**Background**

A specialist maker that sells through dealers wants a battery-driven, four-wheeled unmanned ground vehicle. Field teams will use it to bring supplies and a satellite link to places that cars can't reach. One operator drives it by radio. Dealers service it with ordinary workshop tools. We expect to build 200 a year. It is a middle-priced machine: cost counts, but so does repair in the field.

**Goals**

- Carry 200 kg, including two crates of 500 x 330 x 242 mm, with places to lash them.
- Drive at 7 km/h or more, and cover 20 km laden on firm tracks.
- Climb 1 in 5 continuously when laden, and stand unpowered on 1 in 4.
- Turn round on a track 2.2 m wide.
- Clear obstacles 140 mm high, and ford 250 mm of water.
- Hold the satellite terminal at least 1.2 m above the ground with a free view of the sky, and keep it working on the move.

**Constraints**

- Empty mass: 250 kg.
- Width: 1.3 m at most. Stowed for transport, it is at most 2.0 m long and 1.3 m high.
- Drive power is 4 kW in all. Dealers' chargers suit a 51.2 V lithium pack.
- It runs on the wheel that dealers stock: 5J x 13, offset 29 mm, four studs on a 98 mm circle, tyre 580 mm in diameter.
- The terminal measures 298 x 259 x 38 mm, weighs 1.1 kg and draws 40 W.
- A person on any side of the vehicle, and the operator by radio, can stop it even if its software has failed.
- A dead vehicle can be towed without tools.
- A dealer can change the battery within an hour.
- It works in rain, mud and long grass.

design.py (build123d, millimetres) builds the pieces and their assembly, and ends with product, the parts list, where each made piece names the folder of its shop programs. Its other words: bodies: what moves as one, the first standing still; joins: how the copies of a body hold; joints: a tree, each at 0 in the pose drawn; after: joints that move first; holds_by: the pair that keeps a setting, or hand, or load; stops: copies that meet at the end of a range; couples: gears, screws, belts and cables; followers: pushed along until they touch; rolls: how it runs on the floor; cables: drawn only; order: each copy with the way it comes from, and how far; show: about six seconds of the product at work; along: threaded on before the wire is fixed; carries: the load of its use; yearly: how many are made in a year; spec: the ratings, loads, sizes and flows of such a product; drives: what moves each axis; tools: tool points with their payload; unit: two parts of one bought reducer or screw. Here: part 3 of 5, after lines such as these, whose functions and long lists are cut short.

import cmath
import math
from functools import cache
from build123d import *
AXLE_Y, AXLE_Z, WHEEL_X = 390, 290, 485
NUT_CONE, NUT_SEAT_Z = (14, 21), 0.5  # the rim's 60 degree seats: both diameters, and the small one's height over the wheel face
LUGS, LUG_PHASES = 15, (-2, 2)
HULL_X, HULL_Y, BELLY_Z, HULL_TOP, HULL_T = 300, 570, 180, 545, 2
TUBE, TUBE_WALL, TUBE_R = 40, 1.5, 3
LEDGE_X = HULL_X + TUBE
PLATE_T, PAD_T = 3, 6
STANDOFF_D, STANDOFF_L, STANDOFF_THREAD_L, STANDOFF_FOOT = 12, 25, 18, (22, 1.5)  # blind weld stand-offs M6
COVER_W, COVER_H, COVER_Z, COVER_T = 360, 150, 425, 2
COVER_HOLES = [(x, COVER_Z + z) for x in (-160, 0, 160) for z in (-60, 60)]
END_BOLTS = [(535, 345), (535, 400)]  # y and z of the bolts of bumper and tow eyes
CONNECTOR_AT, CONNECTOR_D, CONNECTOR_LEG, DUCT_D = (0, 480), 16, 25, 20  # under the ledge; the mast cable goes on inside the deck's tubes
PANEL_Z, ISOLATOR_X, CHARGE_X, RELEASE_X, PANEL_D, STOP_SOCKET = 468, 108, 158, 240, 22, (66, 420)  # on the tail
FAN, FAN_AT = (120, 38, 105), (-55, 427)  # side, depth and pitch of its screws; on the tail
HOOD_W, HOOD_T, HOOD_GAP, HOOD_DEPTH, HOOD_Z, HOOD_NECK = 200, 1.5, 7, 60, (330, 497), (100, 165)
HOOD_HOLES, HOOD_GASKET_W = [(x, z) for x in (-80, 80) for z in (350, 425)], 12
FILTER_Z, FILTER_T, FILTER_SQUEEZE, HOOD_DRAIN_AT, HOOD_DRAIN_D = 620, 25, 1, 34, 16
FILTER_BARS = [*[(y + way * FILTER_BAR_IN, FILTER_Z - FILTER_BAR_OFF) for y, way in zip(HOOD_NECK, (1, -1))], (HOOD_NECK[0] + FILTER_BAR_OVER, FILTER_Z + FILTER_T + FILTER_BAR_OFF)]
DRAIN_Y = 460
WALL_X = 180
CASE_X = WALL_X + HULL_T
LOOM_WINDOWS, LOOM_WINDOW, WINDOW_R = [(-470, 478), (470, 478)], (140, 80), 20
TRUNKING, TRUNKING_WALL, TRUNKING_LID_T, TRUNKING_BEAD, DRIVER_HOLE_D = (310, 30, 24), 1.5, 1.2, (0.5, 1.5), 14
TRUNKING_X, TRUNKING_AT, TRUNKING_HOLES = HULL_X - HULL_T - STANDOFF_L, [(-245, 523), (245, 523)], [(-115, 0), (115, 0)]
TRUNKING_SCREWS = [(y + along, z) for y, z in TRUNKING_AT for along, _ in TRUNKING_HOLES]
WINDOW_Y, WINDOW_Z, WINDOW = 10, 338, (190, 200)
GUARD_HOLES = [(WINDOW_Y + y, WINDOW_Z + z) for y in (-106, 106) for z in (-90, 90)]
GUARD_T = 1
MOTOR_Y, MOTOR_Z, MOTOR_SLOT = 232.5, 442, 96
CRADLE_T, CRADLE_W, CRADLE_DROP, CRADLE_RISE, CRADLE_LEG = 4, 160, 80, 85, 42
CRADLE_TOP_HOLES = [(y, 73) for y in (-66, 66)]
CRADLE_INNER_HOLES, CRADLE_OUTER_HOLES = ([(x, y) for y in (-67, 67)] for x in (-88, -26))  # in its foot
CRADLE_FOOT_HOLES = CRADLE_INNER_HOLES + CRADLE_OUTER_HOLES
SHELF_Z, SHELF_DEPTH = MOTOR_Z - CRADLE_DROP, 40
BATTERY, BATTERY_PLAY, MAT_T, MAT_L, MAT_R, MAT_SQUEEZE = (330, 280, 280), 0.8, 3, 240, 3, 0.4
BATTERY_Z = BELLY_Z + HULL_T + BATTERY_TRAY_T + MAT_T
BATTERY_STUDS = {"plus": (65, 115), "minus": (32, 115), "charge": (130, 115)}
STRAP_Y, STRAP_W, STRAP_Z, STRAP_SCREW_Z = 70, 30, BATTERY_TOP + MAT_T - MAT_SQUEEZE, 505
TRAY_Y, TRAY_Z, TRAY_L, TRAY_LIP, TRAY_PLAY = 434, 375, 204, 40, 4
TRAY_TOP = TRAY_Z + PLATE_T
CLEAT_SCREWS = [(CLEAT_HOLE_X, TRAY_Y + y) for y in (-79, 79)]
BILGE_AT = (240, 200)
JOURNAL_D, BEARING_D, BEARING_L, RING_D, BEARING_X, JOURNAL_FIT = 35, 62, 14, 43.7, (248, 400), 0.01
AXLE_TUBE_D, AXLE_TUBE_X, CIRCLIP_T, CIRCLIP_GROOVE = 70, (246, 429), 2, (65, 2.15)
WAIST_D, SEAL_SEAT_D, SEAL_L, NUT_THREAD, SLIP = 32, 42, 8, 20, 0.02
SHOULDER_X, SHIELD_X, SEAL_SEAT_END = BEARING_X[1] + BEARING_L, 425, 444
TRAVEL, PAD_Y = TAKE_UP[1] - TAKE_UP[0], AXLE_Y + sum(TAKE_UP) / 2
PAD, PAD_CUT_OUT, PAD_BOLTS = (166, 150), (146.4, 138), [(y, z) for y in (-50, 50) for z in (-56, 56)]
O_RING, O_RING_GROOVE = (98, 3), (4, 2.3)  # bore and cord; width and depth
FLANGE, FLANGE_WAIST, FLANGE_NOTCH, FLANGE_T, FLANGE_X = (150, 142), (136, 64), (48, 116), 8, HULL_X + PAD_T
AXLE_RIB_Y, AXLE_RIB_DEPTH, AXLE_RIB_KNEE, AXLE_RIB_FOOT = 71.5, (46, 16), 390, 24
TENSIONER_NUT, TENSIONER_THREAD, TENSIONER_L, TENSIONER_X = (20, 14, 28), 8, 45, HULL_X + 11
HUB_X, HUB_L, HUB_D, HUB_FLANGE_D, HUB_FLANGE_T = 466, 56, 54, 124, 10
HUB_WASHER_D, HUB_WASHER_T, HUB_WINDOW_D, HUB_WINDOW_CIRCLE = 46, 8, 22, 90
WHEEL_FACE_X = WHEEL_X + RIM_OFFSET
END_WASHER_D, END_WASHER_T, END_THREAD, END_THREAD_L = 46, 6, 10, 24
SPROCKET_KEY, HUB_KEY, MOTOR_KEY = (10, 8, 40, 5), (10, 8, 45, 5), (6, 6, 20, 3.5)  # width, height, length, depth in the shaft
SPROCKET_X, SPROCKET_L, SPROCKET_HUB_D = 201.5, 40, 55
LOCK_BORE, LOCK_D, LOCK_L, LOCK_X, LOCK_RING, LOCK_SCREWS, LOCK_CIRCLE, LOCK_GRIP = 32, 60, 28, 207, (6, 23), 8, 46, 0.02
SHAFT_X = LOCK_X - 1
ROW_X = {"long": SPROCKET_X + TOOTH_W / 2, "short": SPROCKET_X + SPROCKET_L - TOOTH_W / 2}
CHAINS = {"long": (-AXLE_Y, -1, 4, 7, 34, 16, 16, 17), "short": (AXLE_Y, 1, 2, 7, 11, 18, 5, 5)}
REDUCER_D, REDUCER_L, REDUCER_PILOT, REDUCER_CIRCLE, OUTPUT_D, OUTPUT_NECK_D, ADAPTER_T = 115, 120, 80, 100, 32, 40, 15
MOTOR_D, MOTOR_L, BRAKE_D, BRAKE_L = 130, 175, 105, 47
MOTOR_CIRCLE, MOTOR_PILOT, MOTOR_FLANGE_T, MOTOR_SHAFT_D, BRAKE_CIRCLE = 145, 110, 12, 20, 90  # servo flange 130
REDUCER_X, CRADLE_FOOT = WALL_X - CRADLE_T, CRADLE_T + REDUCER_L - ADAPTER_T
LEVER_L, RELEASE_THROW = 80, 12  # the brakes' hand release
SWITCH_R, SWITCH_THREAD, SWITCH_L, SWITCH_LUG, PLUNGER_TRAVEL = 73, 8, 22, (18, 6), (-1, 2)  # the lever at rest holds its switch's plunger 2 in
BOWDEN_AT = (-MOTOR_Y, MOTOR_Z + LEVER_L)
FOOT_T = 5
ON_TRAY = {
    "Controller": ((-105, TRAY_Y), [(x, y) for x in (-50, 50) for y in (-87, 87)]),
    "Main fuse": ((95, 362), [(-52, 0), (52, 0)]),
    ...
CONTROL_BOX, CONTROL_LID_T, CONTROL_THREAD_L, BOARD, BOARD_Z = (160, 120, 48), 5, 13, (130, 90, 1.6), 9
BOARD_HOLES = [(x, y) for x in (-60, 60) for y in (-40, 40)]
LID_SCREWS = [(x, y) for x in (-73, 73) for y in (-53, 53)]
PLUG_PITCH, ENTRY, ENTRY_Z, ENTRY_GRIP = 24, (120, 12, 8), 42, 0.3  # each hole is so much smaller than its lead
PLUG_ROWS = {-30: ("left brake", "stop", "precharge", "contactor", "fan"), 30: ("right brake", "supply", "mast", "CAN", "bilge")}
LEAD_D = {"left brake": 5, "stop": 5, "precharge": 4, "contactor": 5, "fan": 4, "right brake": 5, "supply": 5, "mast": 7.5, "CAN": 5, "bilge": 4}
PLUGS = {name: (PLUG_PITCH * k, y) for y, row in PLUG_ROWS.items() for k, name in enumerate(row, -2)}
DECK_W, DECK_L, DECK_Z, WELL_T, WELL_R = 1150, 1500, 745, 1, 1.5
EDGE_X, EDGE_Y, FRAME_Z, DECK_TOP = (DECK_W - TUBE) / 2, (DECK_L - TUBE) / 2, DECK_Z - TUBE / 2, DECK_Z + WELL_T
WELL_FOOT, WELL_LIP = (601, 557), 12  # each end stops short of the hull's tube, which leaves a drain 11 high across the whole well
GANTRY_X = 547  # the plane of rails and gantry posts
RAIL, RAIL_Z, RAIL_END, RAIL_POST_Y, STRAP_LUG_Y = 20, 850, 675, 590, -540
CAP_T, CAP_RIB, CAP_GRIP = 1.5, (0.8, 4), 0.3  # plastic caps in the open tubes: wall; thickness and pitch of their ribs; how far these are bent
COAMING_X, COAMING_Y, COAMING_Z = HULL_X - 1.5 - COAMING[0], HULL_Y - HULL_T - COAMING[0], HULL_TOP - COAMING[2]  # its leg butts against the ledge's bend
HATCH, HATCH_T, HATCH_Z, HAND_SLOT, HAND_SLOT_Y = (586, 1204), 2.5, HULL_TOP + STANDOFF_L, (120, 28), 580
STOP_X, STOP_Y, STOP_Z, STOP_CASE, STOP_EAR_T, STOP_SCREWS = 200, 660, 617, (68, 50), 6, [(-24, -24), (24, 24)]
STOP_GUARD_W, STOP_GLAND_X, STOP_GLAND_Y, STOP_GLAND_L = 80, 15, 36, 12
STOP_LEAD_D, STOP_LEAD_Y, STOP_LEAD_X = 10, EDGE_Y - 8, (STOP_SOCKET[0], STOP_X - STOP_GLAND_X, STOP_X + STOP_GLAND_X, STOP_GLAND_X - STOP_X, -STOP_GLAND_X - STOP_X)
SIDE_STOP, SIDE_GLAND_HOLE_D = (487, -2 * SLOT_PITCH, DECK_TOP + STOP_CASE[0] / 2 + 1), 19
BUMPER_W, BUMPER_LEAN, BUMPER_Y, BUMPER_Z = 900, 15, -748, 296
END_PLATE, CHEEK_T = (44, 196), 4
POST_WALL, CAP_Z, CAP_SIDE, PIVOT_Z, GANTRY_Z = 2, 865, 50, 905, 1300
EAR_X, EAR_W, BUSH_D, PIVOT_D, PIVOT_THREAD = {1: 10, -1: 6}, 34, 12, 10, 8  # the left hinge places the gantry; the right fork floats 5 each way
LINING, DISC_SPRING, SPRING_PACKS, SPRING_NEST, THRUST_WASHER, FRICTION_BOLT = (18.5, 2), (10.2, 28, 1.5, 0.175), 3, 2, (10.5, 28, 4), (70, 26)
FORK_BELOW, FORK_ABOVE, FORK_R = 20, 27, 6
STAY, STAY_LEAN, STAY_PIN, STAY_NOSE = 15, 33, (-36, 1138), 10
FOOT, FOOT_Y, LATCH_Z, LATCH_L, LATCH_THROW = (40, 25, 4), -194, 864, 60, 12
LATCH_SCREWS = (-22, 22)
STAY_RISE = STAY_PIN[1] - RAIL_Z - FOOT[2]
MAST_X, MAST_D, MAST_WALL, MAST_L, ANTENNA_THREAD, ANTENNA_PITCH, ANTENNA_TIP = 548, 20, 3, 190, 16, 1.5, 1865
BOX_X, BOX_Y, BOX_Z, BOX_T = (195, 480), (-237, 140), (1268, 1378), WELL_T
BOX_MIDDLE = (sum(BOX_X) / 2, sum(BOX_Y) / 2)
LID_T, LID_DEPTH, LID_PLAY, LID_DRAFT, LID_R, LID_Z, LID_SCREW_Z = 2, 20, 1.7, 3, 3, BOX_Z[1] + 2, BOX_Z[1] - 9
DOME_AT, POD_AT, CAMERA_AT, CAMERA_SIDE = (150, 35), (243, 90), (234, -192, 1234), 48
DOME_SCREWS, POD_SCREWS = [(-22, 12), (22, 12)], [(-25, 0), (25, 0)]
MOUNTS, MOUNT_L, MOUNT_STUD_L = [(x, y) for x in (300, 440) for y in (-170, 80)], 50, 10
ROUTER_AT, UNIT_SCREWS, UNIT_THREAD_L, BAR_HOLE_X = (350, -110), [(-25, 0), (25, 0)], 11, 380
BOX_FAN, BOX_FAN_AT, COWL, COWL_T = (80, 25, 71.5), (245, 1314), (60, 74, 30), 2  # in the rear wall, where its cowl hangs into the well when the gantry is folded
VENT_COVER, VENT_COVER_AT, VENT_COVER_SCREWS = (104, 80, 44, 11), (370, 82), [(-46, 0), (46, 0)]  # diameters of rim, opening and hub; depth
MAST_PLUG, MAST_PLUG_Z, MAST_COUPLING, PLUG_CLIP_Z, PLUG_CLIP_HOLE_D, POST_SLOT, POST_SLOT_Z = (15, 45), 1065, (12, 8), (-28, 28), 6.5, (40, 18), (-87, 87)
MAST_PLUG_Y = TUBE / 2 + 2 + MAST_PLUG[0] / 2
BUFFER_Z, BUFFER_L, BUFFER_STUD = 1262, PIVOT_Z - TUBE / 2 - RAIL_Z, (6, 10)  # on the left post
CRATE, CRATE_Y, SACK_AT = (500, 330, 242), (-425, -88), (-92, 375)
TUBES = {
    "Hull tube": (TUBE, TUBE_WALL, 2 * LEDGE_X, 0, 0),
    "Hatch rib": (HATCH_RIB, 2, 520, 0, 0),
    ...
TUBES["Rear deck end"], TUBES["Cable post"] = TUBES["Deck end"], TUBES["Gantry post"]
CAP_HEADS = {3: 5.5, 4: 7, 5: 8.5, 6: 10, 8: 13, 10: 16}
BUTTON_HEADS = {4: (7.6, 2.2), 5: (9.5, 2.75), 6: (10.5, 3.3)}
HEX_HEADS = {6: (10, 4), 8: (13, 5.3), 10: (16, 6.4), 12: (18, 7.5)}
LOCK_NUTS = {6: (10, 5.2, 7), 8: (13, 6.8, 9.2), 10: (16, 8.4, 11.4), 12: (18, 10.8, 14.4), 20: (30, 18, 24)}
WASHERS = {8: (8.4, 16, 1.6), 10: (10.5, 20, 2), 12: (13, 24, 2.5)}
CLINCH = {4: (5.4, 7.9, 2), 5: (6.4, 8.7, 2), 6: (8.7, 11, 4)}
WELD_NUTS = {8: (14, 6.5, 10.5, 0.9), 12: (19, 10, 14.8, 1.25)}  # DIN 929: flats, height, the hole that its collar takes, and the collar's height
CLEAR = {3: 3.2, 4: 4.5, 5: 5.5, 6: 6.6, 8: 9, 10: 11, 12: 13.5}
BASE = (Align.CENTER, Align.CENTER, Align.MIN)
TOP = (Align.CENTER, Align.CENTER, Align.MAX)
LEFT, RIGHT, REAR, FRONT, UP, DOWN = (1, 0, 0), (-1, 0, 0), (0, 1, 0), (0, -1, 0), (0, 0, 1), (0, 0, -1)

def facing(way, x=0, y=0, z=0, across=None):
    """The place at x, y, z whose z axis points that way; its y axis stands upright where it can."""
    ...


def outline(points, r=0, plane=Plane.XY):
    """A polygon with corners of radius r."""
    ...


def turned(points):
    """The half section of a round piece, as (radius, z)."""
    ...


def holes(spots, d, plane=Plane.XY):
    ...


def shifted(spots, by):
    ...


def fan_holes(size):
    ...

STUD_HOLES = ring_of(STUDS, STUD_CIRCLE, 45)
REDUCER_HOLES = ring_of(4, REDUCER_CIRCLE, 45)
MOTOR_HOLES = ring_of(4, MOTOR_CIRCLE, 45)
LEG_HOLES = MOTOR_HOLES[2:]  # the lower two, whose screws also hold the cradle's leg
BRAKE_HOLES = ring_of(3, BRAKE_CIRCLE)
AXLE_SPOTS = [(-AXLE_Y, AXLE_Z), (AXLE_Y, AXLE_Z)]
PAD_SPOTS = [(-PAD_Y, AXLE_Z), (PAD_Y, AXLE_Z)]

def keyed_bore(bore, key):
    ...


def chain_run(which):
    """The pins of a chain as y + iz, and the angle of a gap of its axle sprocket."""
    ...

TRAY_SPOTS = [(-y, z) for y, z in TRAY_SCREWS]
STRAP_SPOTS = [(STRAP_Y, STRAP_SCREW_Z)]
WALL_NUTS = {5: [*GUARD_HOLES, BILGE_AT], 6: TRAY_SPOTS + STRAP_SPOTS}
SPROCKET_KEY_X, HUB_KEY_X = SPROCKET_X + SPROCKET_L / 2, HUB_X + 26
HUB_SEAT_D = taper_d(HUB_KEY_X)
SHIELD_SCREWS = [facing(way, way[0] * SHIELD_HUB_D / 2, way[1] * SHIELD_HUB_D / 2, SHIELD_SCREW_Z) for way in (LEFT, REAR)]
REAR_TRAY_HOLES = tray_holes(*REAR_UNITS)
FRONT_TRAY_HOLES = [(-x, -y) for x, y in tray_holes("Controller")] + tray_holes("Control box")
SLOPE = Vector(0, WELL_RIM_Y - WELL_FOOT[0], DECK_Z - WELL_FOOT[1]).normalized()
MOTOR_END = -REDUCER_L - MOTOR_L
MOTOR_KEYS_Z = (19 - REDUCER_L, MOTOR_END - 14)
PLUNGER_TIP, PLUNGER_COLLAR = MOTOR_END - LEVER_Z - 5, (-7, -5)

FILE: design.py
@cache
def make_release_switch():
    """Closed only while the brake's lever is at rest; its spring and contacts lie inside and aren't drawn"""
    r, (back, front) = SWITCH_THREAD / 2, (z + way for z, way in zip(PLUNGER_COLLAR, PLUNGER_TRAVEL))
    with BuildPart() as switch:
        with Locations((0, 0, -4)):
            add(hexagon(11, 4))
        revolve(turned([(0, -SWITCH_L), (r, -SWITCH_L), (r, SWITCH_LUG[1] - 0.5), (r - 0.5, SWITCH_LUG[1]), (0, SWITCH_LUG[1])]))
        revolve(turned([(0, back), (2.5, back), (2.5, front), (1.55, front), (1.55, SWITCH_LUG[1]), (0, SWITCH_LUG[1])]), mode=Mode.SUBTRACT)
    return switch.part


@cache
def make_release_plunger():
    back, front = PLUNGER_COLLAR
    with BuildPart() as plunger:
        revolve(turned([(0, back), (2.4, back), (2.4, front), (1.5, front), (1.5, PLUNGER_TIP - 0.7), (0.8, PLUNGER_TIP), (0, PLUNGER_TIP)]))
    return plunger.part


RELEASE_L, RELEASE_COLLAR = 45, (-34, -30)


@cache
def make_release_sleeve():
    """A quarter turn of the pulled handle locks it; its cam lies inside and isn't drawn"""
    r, (back, front) = CONNECTOR_D / 2, RELEASE_COLLAR
    with BuildPart() as sleeve:
        add(hexagon(22, 4))
        revolve(turned([(0, -RELEASE_L), (r - 0.5, -RELEASE_L), (r - 0.5, -10), (r, -10), (r, 14), (0, 14)]))
        Hole(4.05)
        with Locations((0, 0, back)):
            Cylinder(6, front - back + RELEASE_THROW, align=BASE, mode=Mode.SUBTRACT)
    return sleeve.part


@cache
def make_release_handle():
    back, front = RELEASE_COLLAR
    with BuildPart() as handle:
        revolve(turned([(0, 5 - RELEASE_L), (4, 5 - RELEASE_L), (4, back), (5.8, back), (5.8, front), (4, front), (4, 32), (0, 32)]))
        with BuildSketch(Plane.XY.offset(30)):
            SlotOverall(60, 13)
        extrude(amount=13)
    return handle.part


ADJUSTER_L = 16


@cache
def make_cable_adjuster():
    """The release cable's sheath bears on it."""
    with BuildPart() as adjuster:
        add(hexagon(13, 8))
        Cylinder(4, ADJUSTER_L, align=TOP)
        Hole(2.6)
    return adjuster.part


@cache
def make_brake_disc():
    with BuildPart() as disc:
        with Locations((0, 0, MOTOR_END - 12)):
            Cylinder(39, 7.8)
        with Locations((0, 0, MOTOR_KEYS_Z[1])):
            Cylinder(18, 24)
        extrude(Plane.XY.offset(MOTOR_END) * keyed_bore(MOTOR_SHAFT_D, MOTOR_KEY), amount=-BRAKE_L, mode=Mode.SUBTRACT)
    return disc.part


# ---------------------------------------------------------------- bought: electrics in the hull

def footed(unit, foot, body, height, studs=(), top=0, d=8):
    """A unit for a tray: a foot with its screw holes, a body, and terminal studs that end at top."""
    with BuildPart() as part:
        with BuildSketch():
            RectangleRounded(*foot, 4)
            with Locations(*ON_TRAY[unit][1]):
                Circle(CLEAR[5] / 2, mode=Mode.SUBTRACT)
        extrude(amount=FOOT_T)
        with BuildSketch():
            RectangleRounded(*body, min(body) / 2 - 0.5 if body[0] == body[1] else 3)
        extrude(amount=height)
        with Locations(*[(x, y, height) for x, y in studs]):
            Cylinder(d * 0.8, 4, align=BASE)
            Cylinder(d / 2, top - height, align=BASE)
    return part.part


# terminals from each unit's middle, and the height of their tops over the tray
TERMINALS = {
    "Controller": ({"Hall": (7, -60), "U": (21, -60), "V": (35, -60), "W": (49, -60), "plus": (40, 30), "minus": (40, 60), "CAN in": (-25, -60), "CAN out": (-42, -60)}, 60),
    "Main fuse": ({"in": (-30, 0), "out": (30, 0)}, 36),
    "Contactor": ({"in": (0, -14), "out": (0, 14), "coil": (-18, 0)}, 78),
    "Fuse block": ({"in": (0, -25), "right": (0, 2), "left": (0, 27)}, 38),
    "Return bar": ({"left": (-39, 0), "battery": (-13, 0), "right": (13, 0), "converter": (39, 0)}, 30),
    "Precharge resistor": ({"in": (10, 0), "out": (-10, 0)}, 24),
    "Precharge relay": ({"in": (0, -16), "coil": (0, 0), "out": (0, 16)}, 40),
    "Converter": ({"out": (0, -25), "plus": (15, 25), "minus": (-15, 25)}, 44),
}

def with_terminals(unit, foot, body, height, d=8):
    return footed(unit, foot, body, height, TERMINALS[unit][0].values(), TERMINALS[unit][1], d)


@cache
def make_controller():
    with BuildPart() as controller:
        add(with_terminals("Controller", (120, 190), (112, 156), 48, 6))
        with BuildSketch(Plane.XY.offset(48)):
            with Locations((-15, 18)):
                with GridLocations(10, 0, 8, 1):
                    Rectangle(3, 110)
        extrude(amount=8)
    return controller.part


def make_main_fuse():
    return with_terminals("Main fuse", (120, 32), (86, 30), 22)


def make_contactor():
    return with_terminals("Contactor", (30, 86), (56, 56), 64, 7)


def make_fuse_block():
    return with_terminals("Fuse block", (46, 100), (44, 72), 24)


def make_return_bar():
    return with_terminals("Return bar", (130, 26), (98, 20), 16)


def make_precharge_resistor():
    return with_terminals("Precharge resistor", (60, 18), (34, 16), 16, 3)


def make_precharge_relay():
    return with_terminals("Precharge relay", (24, 76), (23, 50), 30, 4)


def make_converter():
    return with_terminals("Converter", (62, 110), (60, 80), 34, 6)


def make_battery():
    with BuildPart() as battery:
        Box(*BATTERY, align=BASE)
        fillet(battery.edges().filter_by(Axis.Z), 10)
        with BuildSketch(Plane.XY.offset(BATTERY[2])):  # grips
            with GridLocations(BATTERY[0] - 70, 0, 2, 1):
                RectangleRounded(30, 90, 8)
        extrude(amount=-20, mode=Mode.SUBTRACT)
        with Locations(*[(x, y, BATTERY[2]) for x, y in BATTERY_STUDS.values()]):
            Cylinder(10, 4, align=BASE)
            Cylinder(4, 14, align=BASE)
    return battery.part


def make_control_box():
    w, l, h = CONTROL_BOX
    with BuildPart() as box:
        with BuildSketch():
            RectangleRounded(w - 20, l + 26, 4)
            with Locations(*ON_TRAY["Control box"][1]):
                Circle(CLEAR[5] / 2, mode=Mode.SUBTRACT)
        extrude(amount=FOOT_T)
        with BuildSketch():
            RectangleRounded(w, l, 6)
        extrude(amount=h)
        with BuildSketch(Plane.XY.offset(3)):
            RectangleRounded(w - 6, l - 6, 3)
            with Locations(*LID_SCREWS):
                Circle(6, mode=Mode.SUBTRACT)
        extrude(amount=h, mode=Mode.SUBTRACT)
        extrude(holes(BOARD_HOLES, 8), amount=BOARD_Z)
        extrude(holes(BOARD_HOLES, 3, Plane.XY.offset(BOARD_Z)), amount=-7.5, mode=Mode.SUBTRACT)
        extrude(holes(LID_SCREWS, 4, Plane.XY.offset(h)), amount=-CONTROL_THREAD_L, mode=Mode.SUBTRACT)
        with Locations((0, 0, h)):
            Box(ENTRY[0], l, ENTRY[1], align=TOP, mode=Mode.SUBTRACT)
    return box.part


def make_entry_seal(row):
    """Its lips grip a notch under the lid, and each hole its own lead, which relieves the plug. It is slit over each hole, so that leads are laid in with their plugs on;
    the slits aren't drawn"""
    w, h, t = ENTRY
    with BuildPart() as seal:
        Box(w, h, 3)
        with Locations((0, -0.5, -(t + 3) / 4), (0, -0.5, (t + 3) / 4)):
            Box(w + 2, h + 1, (t - 3) / 2)
        for name in PLUG_ROWS[row]:
            with Locations((PLUGS[name][0], 0)):
                Hole((LEAD_D[name] - ENTRY_GRIP) / 2)
    return seal.part


def make_control_lid():
    with BuildPart() as lid:
        with BuildSketch():
            RectangleRounded(*CONTROL_BOX[:2], 6)
            with Locations(*LID_SCREWS):
                Circle(CLEAR[4] / 2, mode=Mode.SUBTRACT)
        extrude(amount=CONTROL_LID_T)
    return lid.part


PANEL_REACH = 42


@cache
def make_stop_button():
    """In its case, with two cable glands on top; its screws stand in wells outside the seal."""
    side, depth = STOP_CASE
    with BuildPart() as button:
        with BuildSketch():
            RectangleRounded(side, side, 5)
        extrude(amount=depth)
        revolve(turned([(r, depth + z) for r, z in ((0, 0), (15, 0), (15, 9), (9, 9), (9, 16), (20, 18), (20, 24), (14, 29), (0, 30))]))
        with Locations(*[facing(REAR, way * STOP_GLAND_X, side / 2, STOP_GLAND_Y) for way in (-1, 1)]):
            add(hexagon(15, STOP_GLAND_L / 2))
            Cylinder(6.5, STOP_GLAND_L, align=BASE)
        extrude(holes(STOP_SCREWS, CLEAR[4]), amount=STOP_EAR_T, mode=Mode.SUBTRACT)
        extrude(holes(STOP_SCREWS, 9, Plane.XY.offset(STOP_EAR_T)), amount=depth, mode=Mode.SUBTRACT)
    return button.part


def make_charge_socket():
    with BuildPart() as socket:
        revolve(turned([(0, -PANEL_REACH), (9, -PANEL_REACH), (9, -18), (PANEL_D / 2, -18), (PANEL_D / 2, 0), (16, 0), (16, 4), (14, 4), (14, 20), (12, 22), (0, 22)]))
    return socket.part


ISOLATOR_STUDS = (-13, 13)


def make_isolator():
    """Its body lies inside the hull, its key outside."""
    with BuildPart() as switch:
        revolve(turned([(0, -32), (25, -32), (25, 0), (PANEL_D / 2, 0), (PANEL_D / 2, 14), (6, 14), (6, 18), (0, 18)]))
        with Locations((0, 0, 18)):
            Box(7, 19, 20, align=BASE)
        with Locations(*[(x, 0, -32) for x in ISOLATOR_STUDS]):
            Cylinder(4, 14, align=TOP)
    return switch.part


def make_bilge_sensor():
    with BuildPart() as sensor:
        with Locations((12, 0, 0)):
            Box(44, 16, FOOT_T, align=BASE)
        with Locations((22, 0, 0)):
            Box(22, 24, 18, align=BASE)
        Hole(CLEAR[5] / 2)
    return sensor.part


@cache
def make_connector():
    """With both angled plugs in it; the outer one points up."""
    r = CONNECTOR_D / 2
    with BuildPart() as connector:
        add(hexagon(19, 3.5))
        revolve(turned([(0, -24), (r - 0.5, -24), (r - 0.5, -8), (r, -8), (r, 26), (r - 2, 28), (0, 28)]))
        with Locations(facing(REAR, 0, 0, TUBE / 2)):
            Cylinder(6, CONNECTOR_LEG, align=BASE)
    return connector.part


def make_mast_plug():
    """On the gantry's lead; its origin lies in the coupling's face."""
    (d, length), (thread_d, thread_l) = MAST_PLUG, MAST_COUPLING
    with BuildPart() as plug:
        revolve(turned([*shank(thread_d, thread_l), (d / 2, 0), (d / 2, length - 2), (d / 2 - 2, length), (0, length)]))
    return plug.part


def make_mast_socket():
    """On the deck's lead, which is the live one; unscrewed, it goes back through the post's slot, and the gantry comes off. Its coupling ring is drawn in one with it"""
    (d, length), (thread_d, thread_l) = MAST_PLUG, MAST_COUPLING
    with BuildPart() as socket:
        revolve(turned([(0, -length), (d / 2 - 2, -length), (d / 2, 2 - length), (d / 2, 0), (thread_d / 2, 0), (thread_d / 2, -thread_l - 2), (0, -thread_l - 2)]))
    return socket.part


@cache
def make_plug_clip():
    """Its slit barb snaps into the post's wall, and its jaws round the plug."""
    r, axis, stem = MAST_PLUG[0] / 2, MAST_PLUG_Y - TUBE / 2, PLUG_CLIP_HOLE_D / 2 - 0.05
    with BuildPart() as clip:
        with BuildSketch(Plane.XZ):
            with Locations((0, axis)):
                Circle(r + 1.5)
            Rectangle(11, axis / 2, align=(Align.CENTER, Align.MIN))
            with Locations((0, axis)):
                Circle(r - 0.1, mode=Mode.SUBTRACT)
                Rectangle(2 * r - 1.4, 2 * r, align=(Align.CENTER, Align.MIN), mode=Mode.SUBTRACT)
        extrude(amount=6, both=True)
        revolve(turned([(0, 0), (stem, 0), (stem, -POST_WALL), (stem + 0.45, -POST_WALL), (stem - 0.8, -POST_WALL - 4), (0, -POST_WALL - 4)]))
        Box(2 * r, 3.4, 2 * POST_WALL + 4, align=TOP, mode=Mode.SUBTRACT)
    return clip.part


@cache
def make_post_grommet():
    length, width = POST_SLOT
    with BuildPart() as grommet:
        for z, t, lip in ((-POST_WALL - 1.5, 1.5, 1), (-POST_WALL, POST_WALL, 0), (0, 1.5, 1)):
            with BuildSketch(Plane.XY.offset(z)):
                SlotOverall(length + 2 * lip, width + 2 * lip, rotation=90)
                SlotOverall(length - 6, width - 6, rotation=90, mode=Mode.SUBTRACT)
            extrude(amount=t)
    return grommet.part


def make_blanking_plug():
    with BuildPart() as plug:
        revolve(turned([(0, -8), (CONNECTOR_D / 2, -8), (CONNECTOR_D / 2, 0), (10, 0), (10, 1), (9, 2), (0, 2)]))
    return plug.part


def fan(size, hole):
    """An axial fan; its rotor is drawn in one with frame and struts"""
    side, depth, _ = size
    with BuildPart() as unit:
        with BuildSketch():
            RectangleRounded(side, side, 4)
            Circle(side / 2 - 2, mode=Mode.SUBTRACT)
            with Locations(*fan_holes(size)):
                Circle(hole / 2, mode=Mode.SUBTRACT)
        extrude(amount=depth)
        Cylinder(side / 5, depth - 2, align=BASE)
        Box(side - 2, 5, 3, align=BASE)
        Box(5, side - 2, 3, align=BASE)
        with Locations((0, 0, depth / 2 + 1)):
            with PolarLocations(side / 3 - 2, 7):
                Box(side / 3 - 3, depth / 2, 1.5, rotation=(45, 0, 0))
    return unit.part


def make_fan():
    return fan(FAN, CLEAR[4])


def make_air_filter():
    """Squeezed into the hood's neck, between its bars; it comes out for washing once the hood's four screws are out."""
    with BuildPart() as mat:
        Box(*[side - 2 * HOOD_T + FILTER_SQUEEZE for side in (HOOD_W, HOOD_NECK[1] - HOOD_NECK[0])], FILTER_T, align=BASE)
    return mat.part


def make_drain_valve():
    """Lets spray out of the hood, and shuts against the fan's suction and a ford's water; its slit isn't drawn"""
    r = HOOD_DRAIN_D / 2
    with BuildPart() as valve:
        with Locations((0, 0, -1.5)):
            Cylinder(r, 20, align=TOP)
        extrude(outline([(-r - 1, -1.5), (-r - 1, -6), (-1, -21.5), (1, -21.5), (r + 1, -6), (r + 1, -1.5)], plane=Plane.YZ), amount=r + 1, both=True, mode=Mode.INTERSECT)
        Cylinder(r - 3, 10, align=TOP, mode=Mode.SUBTRACT)
        add(make_grommet(HOOD_DRAIN_D, HOOD_T, HOOD_DRAIN_D - 6))
    return valve.part


@cache
def make_trunking():
    """The lid's barbs catch behind a bead on each wall."""
    (length, w, depth), t, (bead, bead_l) = TRUNKING, TRUNKING_WALL, TRUNKING_BEAD
    half = [(w / 2, 0), (w / 2, depth - bead_l), (w / 2 + bead, depth - bead_l), (w / 2 + bead, depth - bead), (w / 2, depth), (w / 2 - t, depth), (w / 2 - t, t)]
    with BuildPart() as trunking:
        extrude(outline([*half, *[(-y, z) for y, z in half[::-1]]], plane=Plane.YZ), amount=length / 2, both=True)
        extrude(holes(TRUNKING_HOLES, CLEAR[6]), amount=t, mode=Mode.SUBTRACT)
    return trunking.part


@cache
def make_trunking_lid():
    (length, w, depth), t, (bead, bead_l) = TRUNKING, TRUNKING_LID_T, TRUNKING_BEAD
    leg, catch = w / 2 + bead, depth - bead_l
    half = [(leg, depth), (leg, catch), (w / 2, catch), (leg, catch - 2), (leg + t, catch - 2), (leg + t, depth + t)]
    with BuildPart() as lid:
        extrude(outline([*half, *[(-y, z) for y, z in half[::-1]]], plane=Plane.YZ), amount=length / 2, both=True)
    return lid.part


@cache
def make_edge_trim():
    """Lines a window of the inner wall through which the cables pass."""
    w, h = LOOM_WINDOW
    with BuildPart() as trim:
        for z, t, lip in ((-1.5, 1.5, 1), (0, HULL_T, 0), (HULL_T, 1.5, 1)):
            with BuildSketch(Plane.XY.offset(z)):
                RectangleRounded(w + 2 * lip, h + 2 * lip, WINDOW_R + lip)
                RectangleRounded(w - 4, h - 4, WINDOW_R - 2, mode=Mode.SUBTRACT)
            extrude(amount=t)
    return trim.part


LEAD_CLIP, LEAD_CLIP_REACH = 6, 12


@cache
def make_lead_clip():
    """A bonded base with a stem, and a loop whose middle stands so far off the sheet."""
    with BuildPart() as clip:
        Box(25, 25, 2, align=BASE)
        Box(8, 6, LEAD_CLIP_REACH - LEAD_CLIP / 2, align=BASE)
        with BuildSketch(Plane.YZ):
            with Locations((0, LEAD_CLIP_REACH)):
                RectangleRounded(LEAD_CLIP + 3, LEAD_CLIP + 3, LEAD_CLIP / 4 + 1.5)
                RectangleRounded(LEAD_CLIP, LEAD_CLIP, LEAD_CLIP / 4, mode=Mode.SUBTRACT)
        extrude(amount=4, both=True)
    return clip.part


@cache
def make_grommet(hole, wall, bore):
    with BuildPart() as grommet:
        r = hole / 2
        revolve(turned([(bore / 2, -1.5), (r + 1, -1.5), (r + 1, 0), (r, 0), (r, wall), (r + 1, wall), (r + 1, wall + 1.5), (bore / 2, wall + 1.5)]))
    return grommet.part


# ---------------------------------------------------------------- bought: gantry fittings and cargo

@cache
def make_tube_cap(side):
    """Its ribs are drawn as moulded; the tube's walls bend them back."""
    bore, (rib, pitch) = side - 2 * TUBE_WALL, CAP_RIB
    with BuildPart() as cap:
        with BuildSketch():
            RectangleRounded(side, side, TUBE_R)
        extrude(amount=CAP_T)
        for size, levels, t in ((bore - 3, [0], 3 * pitch), (bore + 2 * CAP_GRIP, [-pitch * k for k in (1, 2)], rib)):
            with BuildSketch(*[Plane.XY.offset(z) for z in levels]):
                RectangleRounded(size, size, TUBE_R)
                RectangleRounded(bore - 3 - 2 * CAP_T, bore - 3 - 2 * CAP_T, TUBE_R - CAP_T, mode=Mode.SUBTRACT)
            extrude(amount=-t)
    return cap.part


@cache
def make_bush():
    with BuildPart() as bush:
        revolve(turned([(5.04, -PAD_T), (BUSH_D / 2 + 0.02, -PAD_T), (BUSH_D / 2 + 0.02, 0), (9, 0), (9, 1), (5.04, 1)]))
    return bush.part


@cache
def make_ring(bore, outside, t):
    """A friction lining or a wide washer."""
    with BuildPart() as ring:
        Cylinder(outside / 2, t, align=BASE)
        Hole(bore / 2)
    return ring.part


@cache
def make_disc_spring():
    """As fitted: pressed by three quarters of its free cone."""
    bore, outside, t, cone = DISC_SPRING
    with BuildPart() as spring:
        revolve(turned([(bore / 2, cone), (outside / 2, 0), (outside / 2, t), (bore / 2, cone + t)]))
    return spring.part


LATCH_AXIS = LATCH_Z - RAIL_Z


@cache
def make_latch_case():
    """Spring bolt; its spring and its hold-open notch lie inside and aren't drawn"""
    with BuildPart() as case:
        Box(RAIL, LATCH_L, LATCH_AXIS + 8, align=BASE)
        fillet(case.edges().filter_by(Axis.Y).group_by(Axis.Z)[-1], 7)
        with Locations(facing(REAR, 0, 0, LATCH_AXIS)):
            Cylinder(4.05, LATCH_L, mode=Mode.SUBTRACT)
            Cylinder(6, LATCH_THROW + 6, mode=Mode.SUBTRACT)
        extrude(holes([(0, y) for y in LATCH_SCREWS], 5), amount=7, mode=Mode.SUBTRACT)
    return case.part


@cache
def make_latch_bolt():
    """The stay's foot comes down on the bevel of its nose and pushes it back, so the gantry latches by itself."""
    nose, tail = -LATCH_L / 2 - 10, LATCH_L / 2 + 2
    with BuildPart() as bolt:
        revolve(outline([(0, nose), (4, nose), (4, -LATCH_THROW / 2 - 3), (5.8, -LATCH_THROW / 2 - 3), (5.8, 3 - LATCH_THROW / 2), (4, 3 - LATCH_THROW / 2), (4, tail + 2), (0, tail + 2)]), Axis.Y)
        extrude(outline([(nose, -3), (nose + 7, 4), (nose, 4)], plane=Plane.YZ), amount=4, both=True, mode=Mode.SUBTRACT)
        extrude(outline([(tail, -6), (tail + 25, -5), (tail + 70, -13), (tail + 72, -5), (tail + 25, 6), (tail, 7)], 2, Plane.YZ), amount=8, both=True)
    return bolt.part


def make_antenna():
    length = ANTENNA_TIP - GANTRY_Z - MAST_L
    with BuildPart() as rod:
        with Locations((0, 0, length)):
            Cylinder(9.5, length - 16, align=TOP)
        fillet(rod.edges().sort_by(Axis.Z)[-1], 5)
    return rod.part


def make_antenna_base():
    with BuildPart() as base:
        revolve(turned([(0, -12), (ANTENNA_THREAD / 2, -12), (ANTENNA_THREAD / 2, 0), (10, 0), (10, 8), (11, 8), (11, 36), (9.55, 36), (9.55, 16), (0, 16)]))
        add(hexagon(22, 8))
    return base.part


def make_dome():
    """Satellite positioning antenna with its receiver."""
    with BuildPart() as dome:
        with BuildSketch(Plane.XZ):
            with BuildLine():
                Polyline((27, 30), (36, 27), (39, 22), (36, 22), (36, 18), (41, 18), (42, 16), (42, 0), (0, 0), (0, 56), (12, 56))
                ThreePointArc((12, 56), (23, 51), (27, 42))
                Line((27, 42), (27, 30))
            make_face()
        revolve()
        extrude(holes(DOME_SCREWS, 4), amount=UNIT_THREAD_L, mode=Mode.SUBTRACT)
    return dome.part


def make_pod():
    """Dome camera; it hangs from its top face."""
    with BuildPart() as pod:
        Cylinder(39, 64, align=TOP)
        fillet(pod.edges().sort_by(Axis.Z)[0], 24)
        revolve(turned([(38, -12), (40, -12), (40, -14), (38, -14)]), mode=Mode.SUBTRACT)
        with Locations(facing(REAR, 0, 36, -30)):
            Cylinder(11, 6, align=BASE, mode=Mode.SUBTRACT)
        extrude(holes(POD_SCREWS, 4), amount=-UNIT_THREAD_L, mode=Mode.SUBTRACT)
    return pod.part


def make_camera():
    with BuildPart() as camera:
        Box(CAMERA_SIDE, 44, 52)
        fillet(camera.edges().filter_by(Axis.Y), 8)
        with Locations(facing(FRONT, 0, -22, 0)):
            Cylinder(19, 12, align=BASE)
            with Locations((0, 0, 9)):
                Cone(9, 14, 3, align=BASE, mode=Mode.SUBTRACT)
        with Locations(facing(LEFT, CAMERA_SIDE / 2), facing(RIGHT, -CAMERA_SIDE / 2)):
            Cylinder(2, 9, align=TOP, mode=Mode.SUBTRACT)
    return camera.part


def make_terminal():
    """Flat satellite terminal, 298 x 259"""
    with BuildPart() as terminal:
        Box(259, 298, 38, align=BASE)
        fillet(terminal.edges().filter_by(Axis.Z), 10)
        extrude(holes(shifted(MOUNTS, (-BOX_MIDDLE[0], -BOX_MIDDLE[1])), 5), amount=MOUNT_STUD_L + 2, mode=Mode.SUBTRACT)
    return terminal.part


@cache
def make_mount():
    with BuildPart() as mount:
        revolve(turned([(2.5, 0), (10, 0), (10, MOUNT_L), (2.5, MOUNT_L), (2.5, MOUNT_L + MOUNT_STUD_L), (0, MOUNT_L + MOUNT_STUD_L), (0, 10), (2.5, 10)]))
    return mount.part


ROUTER, RECEIVER = (100, 70, 26), (44, 70, 20)


def make_radio(size, screws):
    """Router or receiver"""
    with BuildPart() as radio:
        Box(*size, align=BASE)
        fillet(radio.edges().filter_by(Axis.Z), 4)
        extrude(holes(screws, 4), amount=UNIT_THREAD_L, mode=Mode.SUBTRACT)
    return radio.part


def make_box_fan():
    return fan(BOX_FAN, 4)


def make_cowl():
    """Open below; its filter mat isn't drawn"""
    w, h, depth = COWL
    with BuildPart() as cowl:
        with BuildSketch():
            RectangleRounded(BOX_FAN[0], BOX_FAN[0], 4)
            with Locations(*fan_holes(BOX_FAN)):
                Circle(CLEAR[4] / 2, mode=Mode.SUBTRACT)
        extrude(amount=COWL_T)
        extrude(outline([(h / 2, 0), (h / 2, depth / 3), (0, depth), (-h / 2, depth), (-h / 2, 0)], plane=Plane.YZ), amount=w / 2, both=True)
        extrude(outline([(h / 2 - 2, 0), (h / 2 - 2, depth / 3 - 1), (0, depth - 2), (-h / 2, depth - 2), (-h / 2, 0)], plane=Plane.YZ), amount=w / 2 - 2, both=True, mode=Mode.SUBTRACT)
    return cowl.part


def make_vent_cover():
    """Hangs under the box's outlet: a rim, a ring and a hub on six spokes. Its insect mesh isn't drawn"""
    (rim, opening, hub), depth = (d / 2 for d in VENT_COVER[:3]), VENT_COVER[3]
    ring = (opening + hub) / 2
    with BuildPart() as cover:
        revolve(turned([(opening, 0), (rim, 0), (rim, 3 - depth), (rim - 3, -depth), (opening, -depth)]))
        with BuildSketch(Plane.XY.offset(-depth)):
            Circle(ring + 1.5)
            Circle(ring - 1.5, mode=Mode.SUBTRACT)
            Circle(hub)
            with PolarLocations(ring, 6):
                Rectangle(opening - hub + 2, 3)
        extrude(amount=3)
        extrude(holes(VENT_COVER_SCREWS, 4), amount=2 - depth, mode=Mode.SUBTRACT)
    return cover.part


def make_buffer():
    """The folded gantry lies on the rear rail with it"""
    d, length = BUFFER_STUD
    with BuildPart() as buffer:
        revolve(turned([(0, length + 2), (d / 2, length + 2), (d / 2, 0), (12.5, 0), (11, BUFFER_L), (0, BUFFER_L)]))
    return buffer.part


def make_buffer_stud():
    with BuildPart() as stud:
        Cylinder(BUFFER_STUD[0] / 2, BUFFER_STUD[1], align=BASE)
    return stud.part


@cache
def make_crate():
    """With its lid's seam and batten, and at each end a toggle latch and a carrying cleat."""
    w, l, h = CRATE
    latch_y = -l / 5
    with BuildPart() as crate:
        with Locations((0, 0, 12)):
            Box(w, l, h - 12, align=BASE)
        chamfer(crate.edges().group_by(Axis.Z)[-1], 6)
        with Locations((0, 0, h - 20)):
            Box(w + 2, l + 2, 4, mode=Mode.SUBTRACT)
            Box(w - 10, l - 10, 4)
        with GridLocations(260, 0, 2, 1):
            Box(50, l - 50, 12, align=BASE)
        with Locations((0, latch_y, h)):
            Box(w + 20, 25, 28, align=BASE)
        for way in (-1, 1):
            with BuildSketch(Plane.YZ.offset(way * (w / 2 - 8))):
                with Locations((latch_y, h - 26)):
                    RectangleRounded(44, 66, 10)
                    RectangleRounded(32, 54, 4, mode=Mode.SUBTRACT)
                with Locations((latch_y, h - 62)):
                    RectangleRounded(22, 64, 5)
                with Locations((40, h - 55)):
                    Trapezoid(90, 56, 60)
            extrude(amount=way * 20)
    return crate.part


def make_sack():
    with BuildPart() as sack:
        for z, w, l in ((0, 190, 320), (55, 330, 450), (150, 390, 530), (230, 330, 500), (280, 150, 320)):
            with BuildSketch(Plane.XY.offset(z)):
                RectangleRounded(w, l, 0.35 * w)
        loft()
    return sack.part


# ---------------------------------------------------------------- bought: fasteners

def hexagon(flats, height):
    with BuildPart() as prism:
        with BuildSketch():
            RegularPolygon(flats / 2, 6, major_radius=False)
        extrude(amount=height)
        r, c = flats / 2, flats * 0.062
        revolve(turned([(0, 0), (r - 0.01, 0), (r * 1.16, c), (r * 1.16, height - c), (r - 0.01, height), (0, height)]), mode=Mode.INTERSECT)
    return prism.part


def shank(d, length):
    return [(0, -length), (d / 2 - 0.5, -length), (d / 2, 0.5 - length), (d / 2, 0)]


def socketed(profile, flats, top, depth):
    with BuildPart() as screw:
        revolve(turned(profile))
        with BuildSketch(Plane.XY.offset(top)):
            RegularPolygon(flats / 2, 6, major_radius=False)
        extrude(amount=-depth, mode=Mode.SUBTRACT)
    return screw.part


@cache
def make_cap_screw(d, length):
    r = CAP_HEADS[d] / 2
    return socketed([*shank(d, length), (r, 0), (r, 0.9 * d), (r - 0.1 * d, d), (0, d)], 0.8 * d, d, 0.55 * d)


@cache
def make_button_screw(d, length):
    r, k = BUTTON_HEADS[d][0] / 2, BUTTON_HEADS[d][1]
    return socketed([*shank(d, length), (r, 0), (r, 0.2 * k), (0.8 * r, 0.65 * k), (0.45 * r, k), (0, k)], 0.6 * d, k, 0.6 * k)


@cache
def make_hex_bolt(d, length):
    with BuildPart() as bolt:
        add(hexagon(*HEX_HEADS[d]))
        revolve(turned([*shank(d, length), (0, 0)]))
    return bolt.part


SHOULDER_THREAD_L = 13


@cache
def make_pivot_screw():
    """ISO 7379: only its ground shoulder runs in the bushes, and the nut seats on the shoulder's end."""
    r, tip = (PIVOT_D - SLIP) / 2, -TUBE - SHOULDER_THREAD_L
    return socketed([(0, tip), (PIVOT_THREAD / 2 - 0.5, tip), (PIVOT_THREAD / 2, tip + 0.5), (PIVOT_THREAD / 2, -TUBE), (r, -TUBE), (r, 0), (8, 0), (8, 6.3), (7.3, 7), (0, 7)], 5, 7, 4)


@cache
def make_set_screw(d, length):
    return socketed([*shank(d, length), (0, 0)], d / 2, 0, 0.6 * d)


def make_friction_bolt():
    """ISO 4014: its plain shank runs in the bushes."""
    length, threaded = FRICTION_BOLT
    r = (PIVOT_D - SLIP) / 2
    with BuildPart() as bolt:
        add(hexagon(*HEX_HEADS[PIVOT_D]))
        revolve(turned([*shank(PIVOT_D, length)[:-1], (PIVOT_D / 2, threaded - length), (r, threaded - length), (r, 0), (0, 0)]))
    return bolt.part


@cache
def make_standoff(length):
    """Blind, so that its screw opens no way into the hull."""
    with BuildPart() as standoff:
        Cylinder(STANDOFF_D / 2, length, align=BASE)
        Cylinder(STANDOFF_FOOT[0] / 2, STANDOFF_FOOT[1], align=BASE)
        with Locations((0, 0, length)):
            Cylinder(3, STANDOFF_THREAD_L, align=TOP, mode=Mode.SUBTRACT)
    return standoff.part


@cache
def make_lock_nut(d):
    flats, metal, height = LOCK_NUTS[d]
    with BuildPart() as nut:
        add(hexagon(flats, metal))
        with Locations((0, 0, metal)):
            Cone(0.47 * flats, 0.4 * flats, height - metal, align=BASE)
        Hole(d / 2)
    return nut.part


@cache
def make_plain_nut(d, flats, height):
    with BuildPart() as nut:
        add(hexagon(flats, height))
        Hole(d / 2)
    return nut.part


CAP_NUT_DEPTH, WELD_NUT_L, BONDED_SEAL_T = 16, WELD_NUTS[12][1], 1.5


@cache
def make_weld_nut(d):
    """As welded: its projections have sunk into the sheet, and its collar centres it."""
    flats, height, hole, collar = WELD_NUTS[d]
    with BuildPart() as nut:
        add(hexagon(flats, height))
        Cylinder(hole / 2 - 0.05, collar, align=TOP)
        Hole(d / 2)
    return nut.part


@cache
def make_cap_nut():
    """Closed, and welded all round, so that no water follows the bolt into the hull."""
    with BuildPart() as nut:
        add(hexagon(19, WELD_NUT_L))
        revolve(turned([(0, 0), (9, 0), (9, CAP_NUT_DEPTH), (6, CAP_NUT_DEPTH + 4), (0, CAP_NUT_DEPTH + 5)]))
        Cylinder(6, CAP_NUT_DEPTH, align=BASE, mode=Mode.SUBTRACT)
    return nut.part


@cache
def make_bonded_seal():
    with BuildPart() as seal:
        Cylinder(10, BONDED_SEAL_T, align=BASE)
        Hole(6.05)
    return seal.part


@cache
def make_washer(d):
    bore, outside, t = WASHERS[d]
    with BuildPart() as washer:
        Cylinder(outside / 2, t, align=BASE)
        Hole(bore / 2)
    return washer.part


@cache
def make_clinch_nut(d):
    hole, outside, height = CLINCH[d]
    with BuildPart() as nut:
        revolve(turned([(d / 2, -0.9), (hole / 2, -0.9), (hole / 2, 0), (outside / 2, 0), (outside / 2, height), (d / 2, height)]))
    return nut.part


# ---------------------------------------------------------------- where the copies stand

def both(*places):
    """On the left side, and turned half round on the right."""
    return [turn * place for turn in (Location(), Rot(0, 0, 180)) for place in places]


def mirrored(place):
    """place(1) on the left side and place(-1) on the right."""
    return [place(1), place(-1)]


def out(way):
    return (way, 0, 0)


def on(frames, z, spots=((0, 0),), flip=False):
    """Copies at those spots of each frame, z along its axis; flipped ones point the other way."""
    return [frame * Pos(x, y, z) * Rot(180 * flip, 0, 0) for frame in frames for x, y in spots]


def tube_at(name, way, x, y, z, across=None):
    """A tube that starts at x, y, z and runs that way."""
    return facing(way, x, y, z, across) * Pos(0, 0, TUBES[name][2] / 2)


WALLS = both(facing(LEFT))
# front left, rear left, rear right, front right
HUBS = on(WALLS, 0, AXLE_SPOTS)
AXLES = [hub * Rot(0, 0, chain_run(which)[1]) for hub, which in zip(HUBS, 2 * list(CHAINS))]
AXLE_AT = [(1, -AXLE_Y), (1, AXLE_Y), (-1, AXLE_Y), (-1, -AXLE_Y)]
PADS = on(WALLS, 0, PAD_SPOTS)
MOTORS = on(WALLS, 0, [(MOTOR_Y, MOTOR_Z)])
TRUNKS, SWITCHES = on(WALLS, TRUNKING_X, TRUNKING_AT, flip=True), on(MOTORS, REDUCER_X + MOTOR_END, [(0, SWITCH_R)], flip=True)
NOSE = facing(FRONT, 0, -HULL_Y)
TAIL_FAN, HOOD_SEAT, TAIL_HOOD = facing(REAR, FAN_AT[0], HULL_Y, FAN_AT[1]), facing(REAR, FAN_AT[0], HULL_Y), Pos(FAN_AT[0], HULL_Y, 0)
BOX_WALL = facing(REAR, BOX_FAN_AT[0], BOX_Y[1], BOX_FAN_AT[1])
BUMPER = Pos(0, BUMPER_Y, BUMPER_Z) * Rot(-BUMPER_LEAN, 0, 0)
END_BOLT_Y, END_BOLT_Z = END_BOLTS[0][0], (END_BOLTS[0][1] + END_BOLTS[1][1]) / 2
STAY_WAY = (0, math.sin(math.radians(STAY_LEAN)), math.cos(math.radians(STAY_LEAN)))
STAY_FOOT_Y = STAY_PIN[0] - STAY_RISE * math.tan(math.radians(STAY_LEAN))
STAY_HEEL_Y = STAY_FOOT_Y + ((FOOT[1] - FOOT[2]) * STAY_WAY[1] + STAY / 2) / STAY_WAY[2]
BILGE = facing(LEFT, -WALL_X, -BILGE_AT[0], BILGE_AT[1])
CONTROL = Pos(*ON_TRAY["Control box"][0], TRAY_TOP)
ENTRY_Y = (CONTROL_BOX[1] - 3) / 2
LID_SCREW_OUT = LID_PLAY + LID_T + (LID_Z + LID_T - LID_SCREW_Z + BUTTON_HEADS[4][0] / 2) * math.tan(math.radians(LID_DRAFT))
BOX_ENDS = [(FRONT, BOX_Y[0]), (REAR, BOX_Y[1])]
HATCH_TOP = HATCH_Z + HATCH_T
RELEASES = [facing(REAR, -s * RELEASE_X, HULL_Y, PANEL_Z) for s in (1, -1)]  # each on the side where its brake lies
STOPS = mirrored(lambda s: facing(REAR, s * STOP_X, STOP_Y, STOP_Z)) + [facing(FRONT, 0, -STOP_Y, STOP_Z)]
SIDE_STOPS = both(facing(LEFT, *SIDE_STOP) * Rot(0, 0, 180))  # glands down
UNDER_SLOPE = Vector(0, SLOPE.Z, -SLOPE.Y)
LEAD_CLIP_AT = Vector(STOP_SOCKET[0], *WELL_FOOT) + SLOPE * 95
LEFT_HINGE, RIGHT_HINGE = both(facing(LEFT, GANTRY_X, 0, PIVOT_Z))
SPRING_PACK = SPRING_NEST * DISC_SPRING[2] + DISC_SPRING[3]
SPRING_SEAT, SPRING_STACK = LEFT_HINGE * facing(DOWN, 0, 0, -TUBE / 2), SPRING_PACKS * SPRING_PACK
LEFT_POST = tube_at("Gantry post", UP, GANTRY_X, 0, PIVOT_Z - FORK_BELOW)
MAST_JOINT, POST_BACK = Pos(GANTRY_X, MAST_PLUG_Y, MAST_PLUG_Z), facing(REAR, GANTRY_X, TUBE / 2, MAST_PLUG_Z)

AT = {
    "Hull side": both(Location()),
    "Inner wall": on(WALLS, WALL_X),
    "Seal pad": on(PADS, HULL_X),
    "Axle nut": on(PADS, HULL_X, PAD_BOLTS, flip=True),
    "Axle rib": both(*[facing(FRONT, 0, y + way * AXLE_RIB_Y) for y, _ in PAD_SPOTS for way in (-1, 1)]),
    "Tensioner nut": both(*[Pos(HULL_X + TENSIONER_NUT[0] / 2, way * (PAD_Y - (PAD[0] + TENSIONER_NUT[1]) / 2), AXLE_Z) for way in (-1, 1)]),
    "Side coaming": both(facing(FRONT, COAMING_X, 0, COAMING_Z)),
    "End coaming": both(facing(LEFT, 0, COAMING_Y, COAMING_Z)),
    "Weld nut": both(facing(DOWN, 0, DRAIN_Y, BELLY_Z)),  # outside, so that the belly drains dry

    "Bonded seal": both(facing(DOWN, 0, DRAIN_Y, BELLY_Z - WELD_NUT_L)),
    "Drain plug": both(facing(DOWN, 0, DRAIN_Y, BELLY_Z - WELD_NUT_L - BONDED_SEAL_T)),
    "Motor shelf": both(Pos(0, MOTOR_Y, SHELF_Z)),
    "Guard nut": on(WALLS, CASE_X, WALL_NUTS[5]),
    "Wall nut": on(WALLS, CASE_X, WALL_NUTS[6]),
    "Cradle nut": on(MOTORS, CASE_X, CRADLE_TOP_HOLES) + both(*[facing(DOWN, WALL_X + x, MOTOR_Y + y, SHELF_Z - HULL_T) for x, y in CRADLE_OUTER_HOLES]),
    "Nut plate": on(both(Pos(WALL_X, MOTOR_Y)), SHELF_Z - HULL_T, CRADLE_INNER_HOLES),
    "Hull tube": both(facing(LEFT, 0, HULL_Y + TUBE / 2, HULL_TOP - TUBE / 2)),
    "Tube cap": [facing(out(s), s * LEDGE_X, end * (HULL_Y + TUBE / 2), HULL_TOP - TUBE / 2) for s in (1, -1) for end in (-1, 1)],
    "Tray cleat": on(both(Location()), TRAY_Z, CLEAT_SCREWS),
    "Cover nut": on([NOSE], 0, COVER_HOLES),
    "Cover screw": on([NOSE], STANDOFF_L + COVER_T, COVER_HOLES),
    "Fan nut": on([TAIL_FAN], -HULL_T, fan_holes(FAN), flip=True),
    "Fan screw": on([TAIL_FAN], FAN[1], fan_holes(FAN)),
    "Hood nut": on([HOOD_SEAT], 0, HOOD_HOLES),
    "Hood cheek": mirrored(lambda s: TAIL_HOOD * facing(LEFT, s * (HOOD_W - HOOD_T) / 2)),
    "Filter bar": on([TAIL_HOOD * facing(LEFT)], 0, FILTER_BARS),
    "Hood screw": on([HOOD_SEAT], HOOD_DEPTH + HOOD_T, HOOD_HOLES),
    "Tow eye": mirrored(lambda s: facing(LEFT, s * (HULL_X + PAD_T / 2), END_BOLT_Y, END_BOLT_Z)),
    "End bolt": [facing(out(s), s * (HULL_X + t), end * y, z) for end, t in ((-1, CHEEK_T), (1, PAD_T)) for s in (1, -1) for y, z in END_BOLTS],
    "End nut": [facing(out(-s), s * (HULL_X - HULL_T), end * y, z) for end in (-1, 1) for s in (1, -1) for y, z in END_BOLTS],

    "Axle tube": on(HUBS, AXLE_TUBE_X[0]),
    "Axle flange": on(HUBS, FLANGE_X),
    "O-ring": on(PADS, FLANGE_X - O_RING_GROOVE[1] / 2),
    "Axle washer": on(PADS, FLANGE_X + FLANGE_T, PAD_BOLTS),
    "Axle bolt": on(PADS, FLANGE_X + FLANGE_T + WASHERS[12][2], PAD_BOLTS),
    "Tensioner bolt": both(*[facing((0, -way, 0), TENSIONER_X, way * (AXLE_Y - FLANGE_WAIST[0] / 2 - TENSIONER_L), AXLE_Z) for way in (-1, 1)]),
    "Bearing unit": on(HUBS, BEARING_X[1]) + on(HUBS, BEARING_X[0]),
    "Circlip": on(HUBS, BEARING_X[1] - CIRCLIP_T) + on(HUBS, SHOULDER_X),
    "Shaft seal": on(HUBS, AXLE_TUBE_X[1] - SEAL_L - 1),
    "Axle shaft": on(AXLES, SHAFT_X),
    "Axle sprocket": [on([axle], SPROCKET_X + SPROCKET_L * (k % 2), flip=k % 2)[0] for k, axle in enumerate(AXLES)],
    "Locking assembly": on(AXLES, LOCK_X),
    "Shaft nut": on(AXLES, BEARING_X[0], flip=True),
    "Outer spacer": on(AXLES, BEARING_X[0] + BEARING_L),
    "Grass shield": on(AXLES, SHIELD_X),
    "Shield screw": [shield * screw for shield in on(AXLES, SHIELD_X) for screw in SHIELD_SCREWS],
    "Hub key": on(AXLES, HUB_KEY_X, [(HUB_SEAT_D / 2 - HUB_KEY[3], 0)]),
    "Hub": on(AXLES, HUB_X),
    "Hub washer": on(AXLES, HUB_X + HUB_L),
    "Hub nut": on(AXLES, HUB_X + HUB_L + HUB_WASHER_T),
    "Wheel stud": on(AXLES, WHEEL_FACE_X - HUB_FLANGE_T, STUD_HOLES),
    "Wheel nut": on(AXLES, WHEEL_FACE_X + NUT_SEAT_Z, STUD_HOLES),
    "Rim": on(AXLES, WHEEL_X),
    "Tyre": [facing(LEFT, s * WHEEL_X, y, AXLE_Z) * Rot(0, 0, LUG_PHASES[y > 0]) for s, y in AXLE_AT],

    "Gearmotor": on(MOTORS, REDUCER_X),
    "Motor key": [key for motor in MOTORS for z in MOTOR_KEYS_Z for key in on([motor], REDUCER_X + z, [(MOTOR_SHAFT_D / 2 - MOTOR_KEY[3], 0)])],
    "Motor screw": on(MOTORS, REDUCER_X - REDUCER_L - MOTOR_FLANGE_T, MOTOR_HOLES[:2], flip=True),
    "Leg screw": on(MOTORS, REDUCER_X - REDUCER_L - MOTOR_FLANGE_T, LEG_HOLES, flip=True),
    "Leg nut": on(MOTORS, WALL_X - CRADLE_FOOT + CRADLE_T, LEG_HOLES),
    "Brake screw": on(MOTORS, REDUCER_X + MOTOR_END - BRAKE_L, BRAKE_HOLES, flip=True),
    "Release switch": SWITCHES,
    "Release plunger": SWITCHES,
    "Motor cradle": both(Pos(WALL_X, MOTOR_Y, MOTOR_Z)),
    "Reducer screw": on(MOTORS, WALL_X, REDUCER_HOLES),
    "Cradle screw": on(MOTORS, REDUCER_X, CRADLE_TOP_HOLES, flip=True) + both(*[Pos(WALL_X + x, MOTOR_Y + y, SHELF_Z + CRADLE_T) for x, y in CRADLE_FOOT_HOLES]),
    "Drive key": on(MOTORS, SPROCKET_KEY_X, [(OUTPUT_D / 2 - SPROCKET_KEY[3], 0)]),
    "Drive sprocket": on(MOTORS, SPROCKET_X),
    "End washer": on(MOTORS, SPROCKET_X + SPROCKET_L),
    "End screw": on(MOTORS, SPROCKET_X + SPROCKET_L + END_WASHER_T),
    "Long chain": on(MOTORS, ROW_X["long"]),
    "Short chain": on(MOTORS, ROW_X["short"]),
    "Cable adjuster": on(WALLS[::-1], CASE_X, [BOWDEN_AT]),
    "Adjuster nut": on(WALLS[::-1], WALL_X, [BOWDEN_AT], flip=True),
    "Release sleeve": RELEASES,
    "Release handle": RELEASES,
    "Chain guard": on(WALLS, WALL_X - GUARD_T, [(WINDOW_Y, WINDOW_Z)]),
    "Guard screw": on(WALLS, WALL_X - GUARD_T, GUARD_HOLES, flip=True),

    "Battery pad": [Pos(0, y, BATTERY_Z - MAT_T) for y in (-120, 0, 120)] + both(Pos(0, STRAP_Y, STRAP_Z - MAT_T)),
    "Battery strap": both(Pos(0, STRAP_Y, STRAP_Z)),
    "Strap screw": on(WALLS, WALL_X - PLATE_T, STRAP_SPOTS, flip=True),
    "Tray screw": on(WALLS, WALL_X - PLATE_T, TRAY_SPOTS, flip=True),
    "Cleat screw": on(both(Location()), TRAY_TOP, CLEAT_SCREWS),
    "Tray nut": on([Location()], TRAY_Z, REAR_TRAY_HOLES + FRONT_TRAY_HOLES, flip=True),
    "Unit screw": on([Location()], TRAY_TOP + FOOT_T, REAR_TRAY_HOLES + FRONT_TRAY_HOLES),
    "Controller": both(Pos(*ON_TRAY["Controller"][0], TRAY_TOP)),
    "Board screw": on([CONTROL], BOARD_Z + BOARD[2], BOARD_HOLES),
    "Control lid screw": on([CONTROL], CONTROL_BOX[2] + CONTROL_LID_T, LID_SCREWS),
    "Panel nut": [facing(FRONT, CHARGE_X, HULL_Y - HULL_T, PANEL_Z), facing(REAR, ISOLATOR_X, HULL_Y, PANEL_Z)],
    "Connector": [facing(LEFT, HULL_X, *CONNECTOR_AT), facing(REAR, STOP_SOCKET[0], HULL_Y, STOP_SOCKET[1])],
    "Gland nut": on(WALLS, HULL_X - HULL_T, [CONNECTOR_AT], flip=True) + on([facing(REAR, STOP_SOCKET[0], HULL_Y, STOP_SOCKET[1]), *RELEASES], -HULL_T, flip=True),
    "Edge trim": on(WALLS, WALL_X, LOOM_WINDOWS),
    "Trunking nut": on(WALLS, HULL_X - HULL_T, TRUNKING_SCREWS, flip=True),
    "Trunking": TRUNKS,
    "Trunking lid": TRUNKS,
    "Trunking screw": on(WALLS, TRUNKING_X - TRUNKING_WALL, TRUNKING_SCREWS, flip=True),

    "Well side": both(Location()),
    "Deck side": both(facing(REAR, EDGE_X, 0, FRAME_Z, LEFT)),
    "Well pan": both(Location()),
    "Stop guard": STOPS,
    "Side guard": SIDE_STOPS,
    "Stop button": STOPS + SIDE_STOPS,
    "Stop nut": on(STOPS + SIDE_STOPS, -HULL_T, STOP_SCREWS, flip=True),
    "Stop screw": on(STOPS + SIDE_STOPS, STOP_EAR_T, STOP_SCREWS),
    "Stop grommet": [Pos(x, STOP_LEAD_Y, DECK_Z - TUBE) for x in STOP_LEAD_X] + [Pos(x, -STOP_LEAD_Y, DECK_Z - TUBE) for x in (-STOP_GLAND_X, STOP_GLAND_X)],
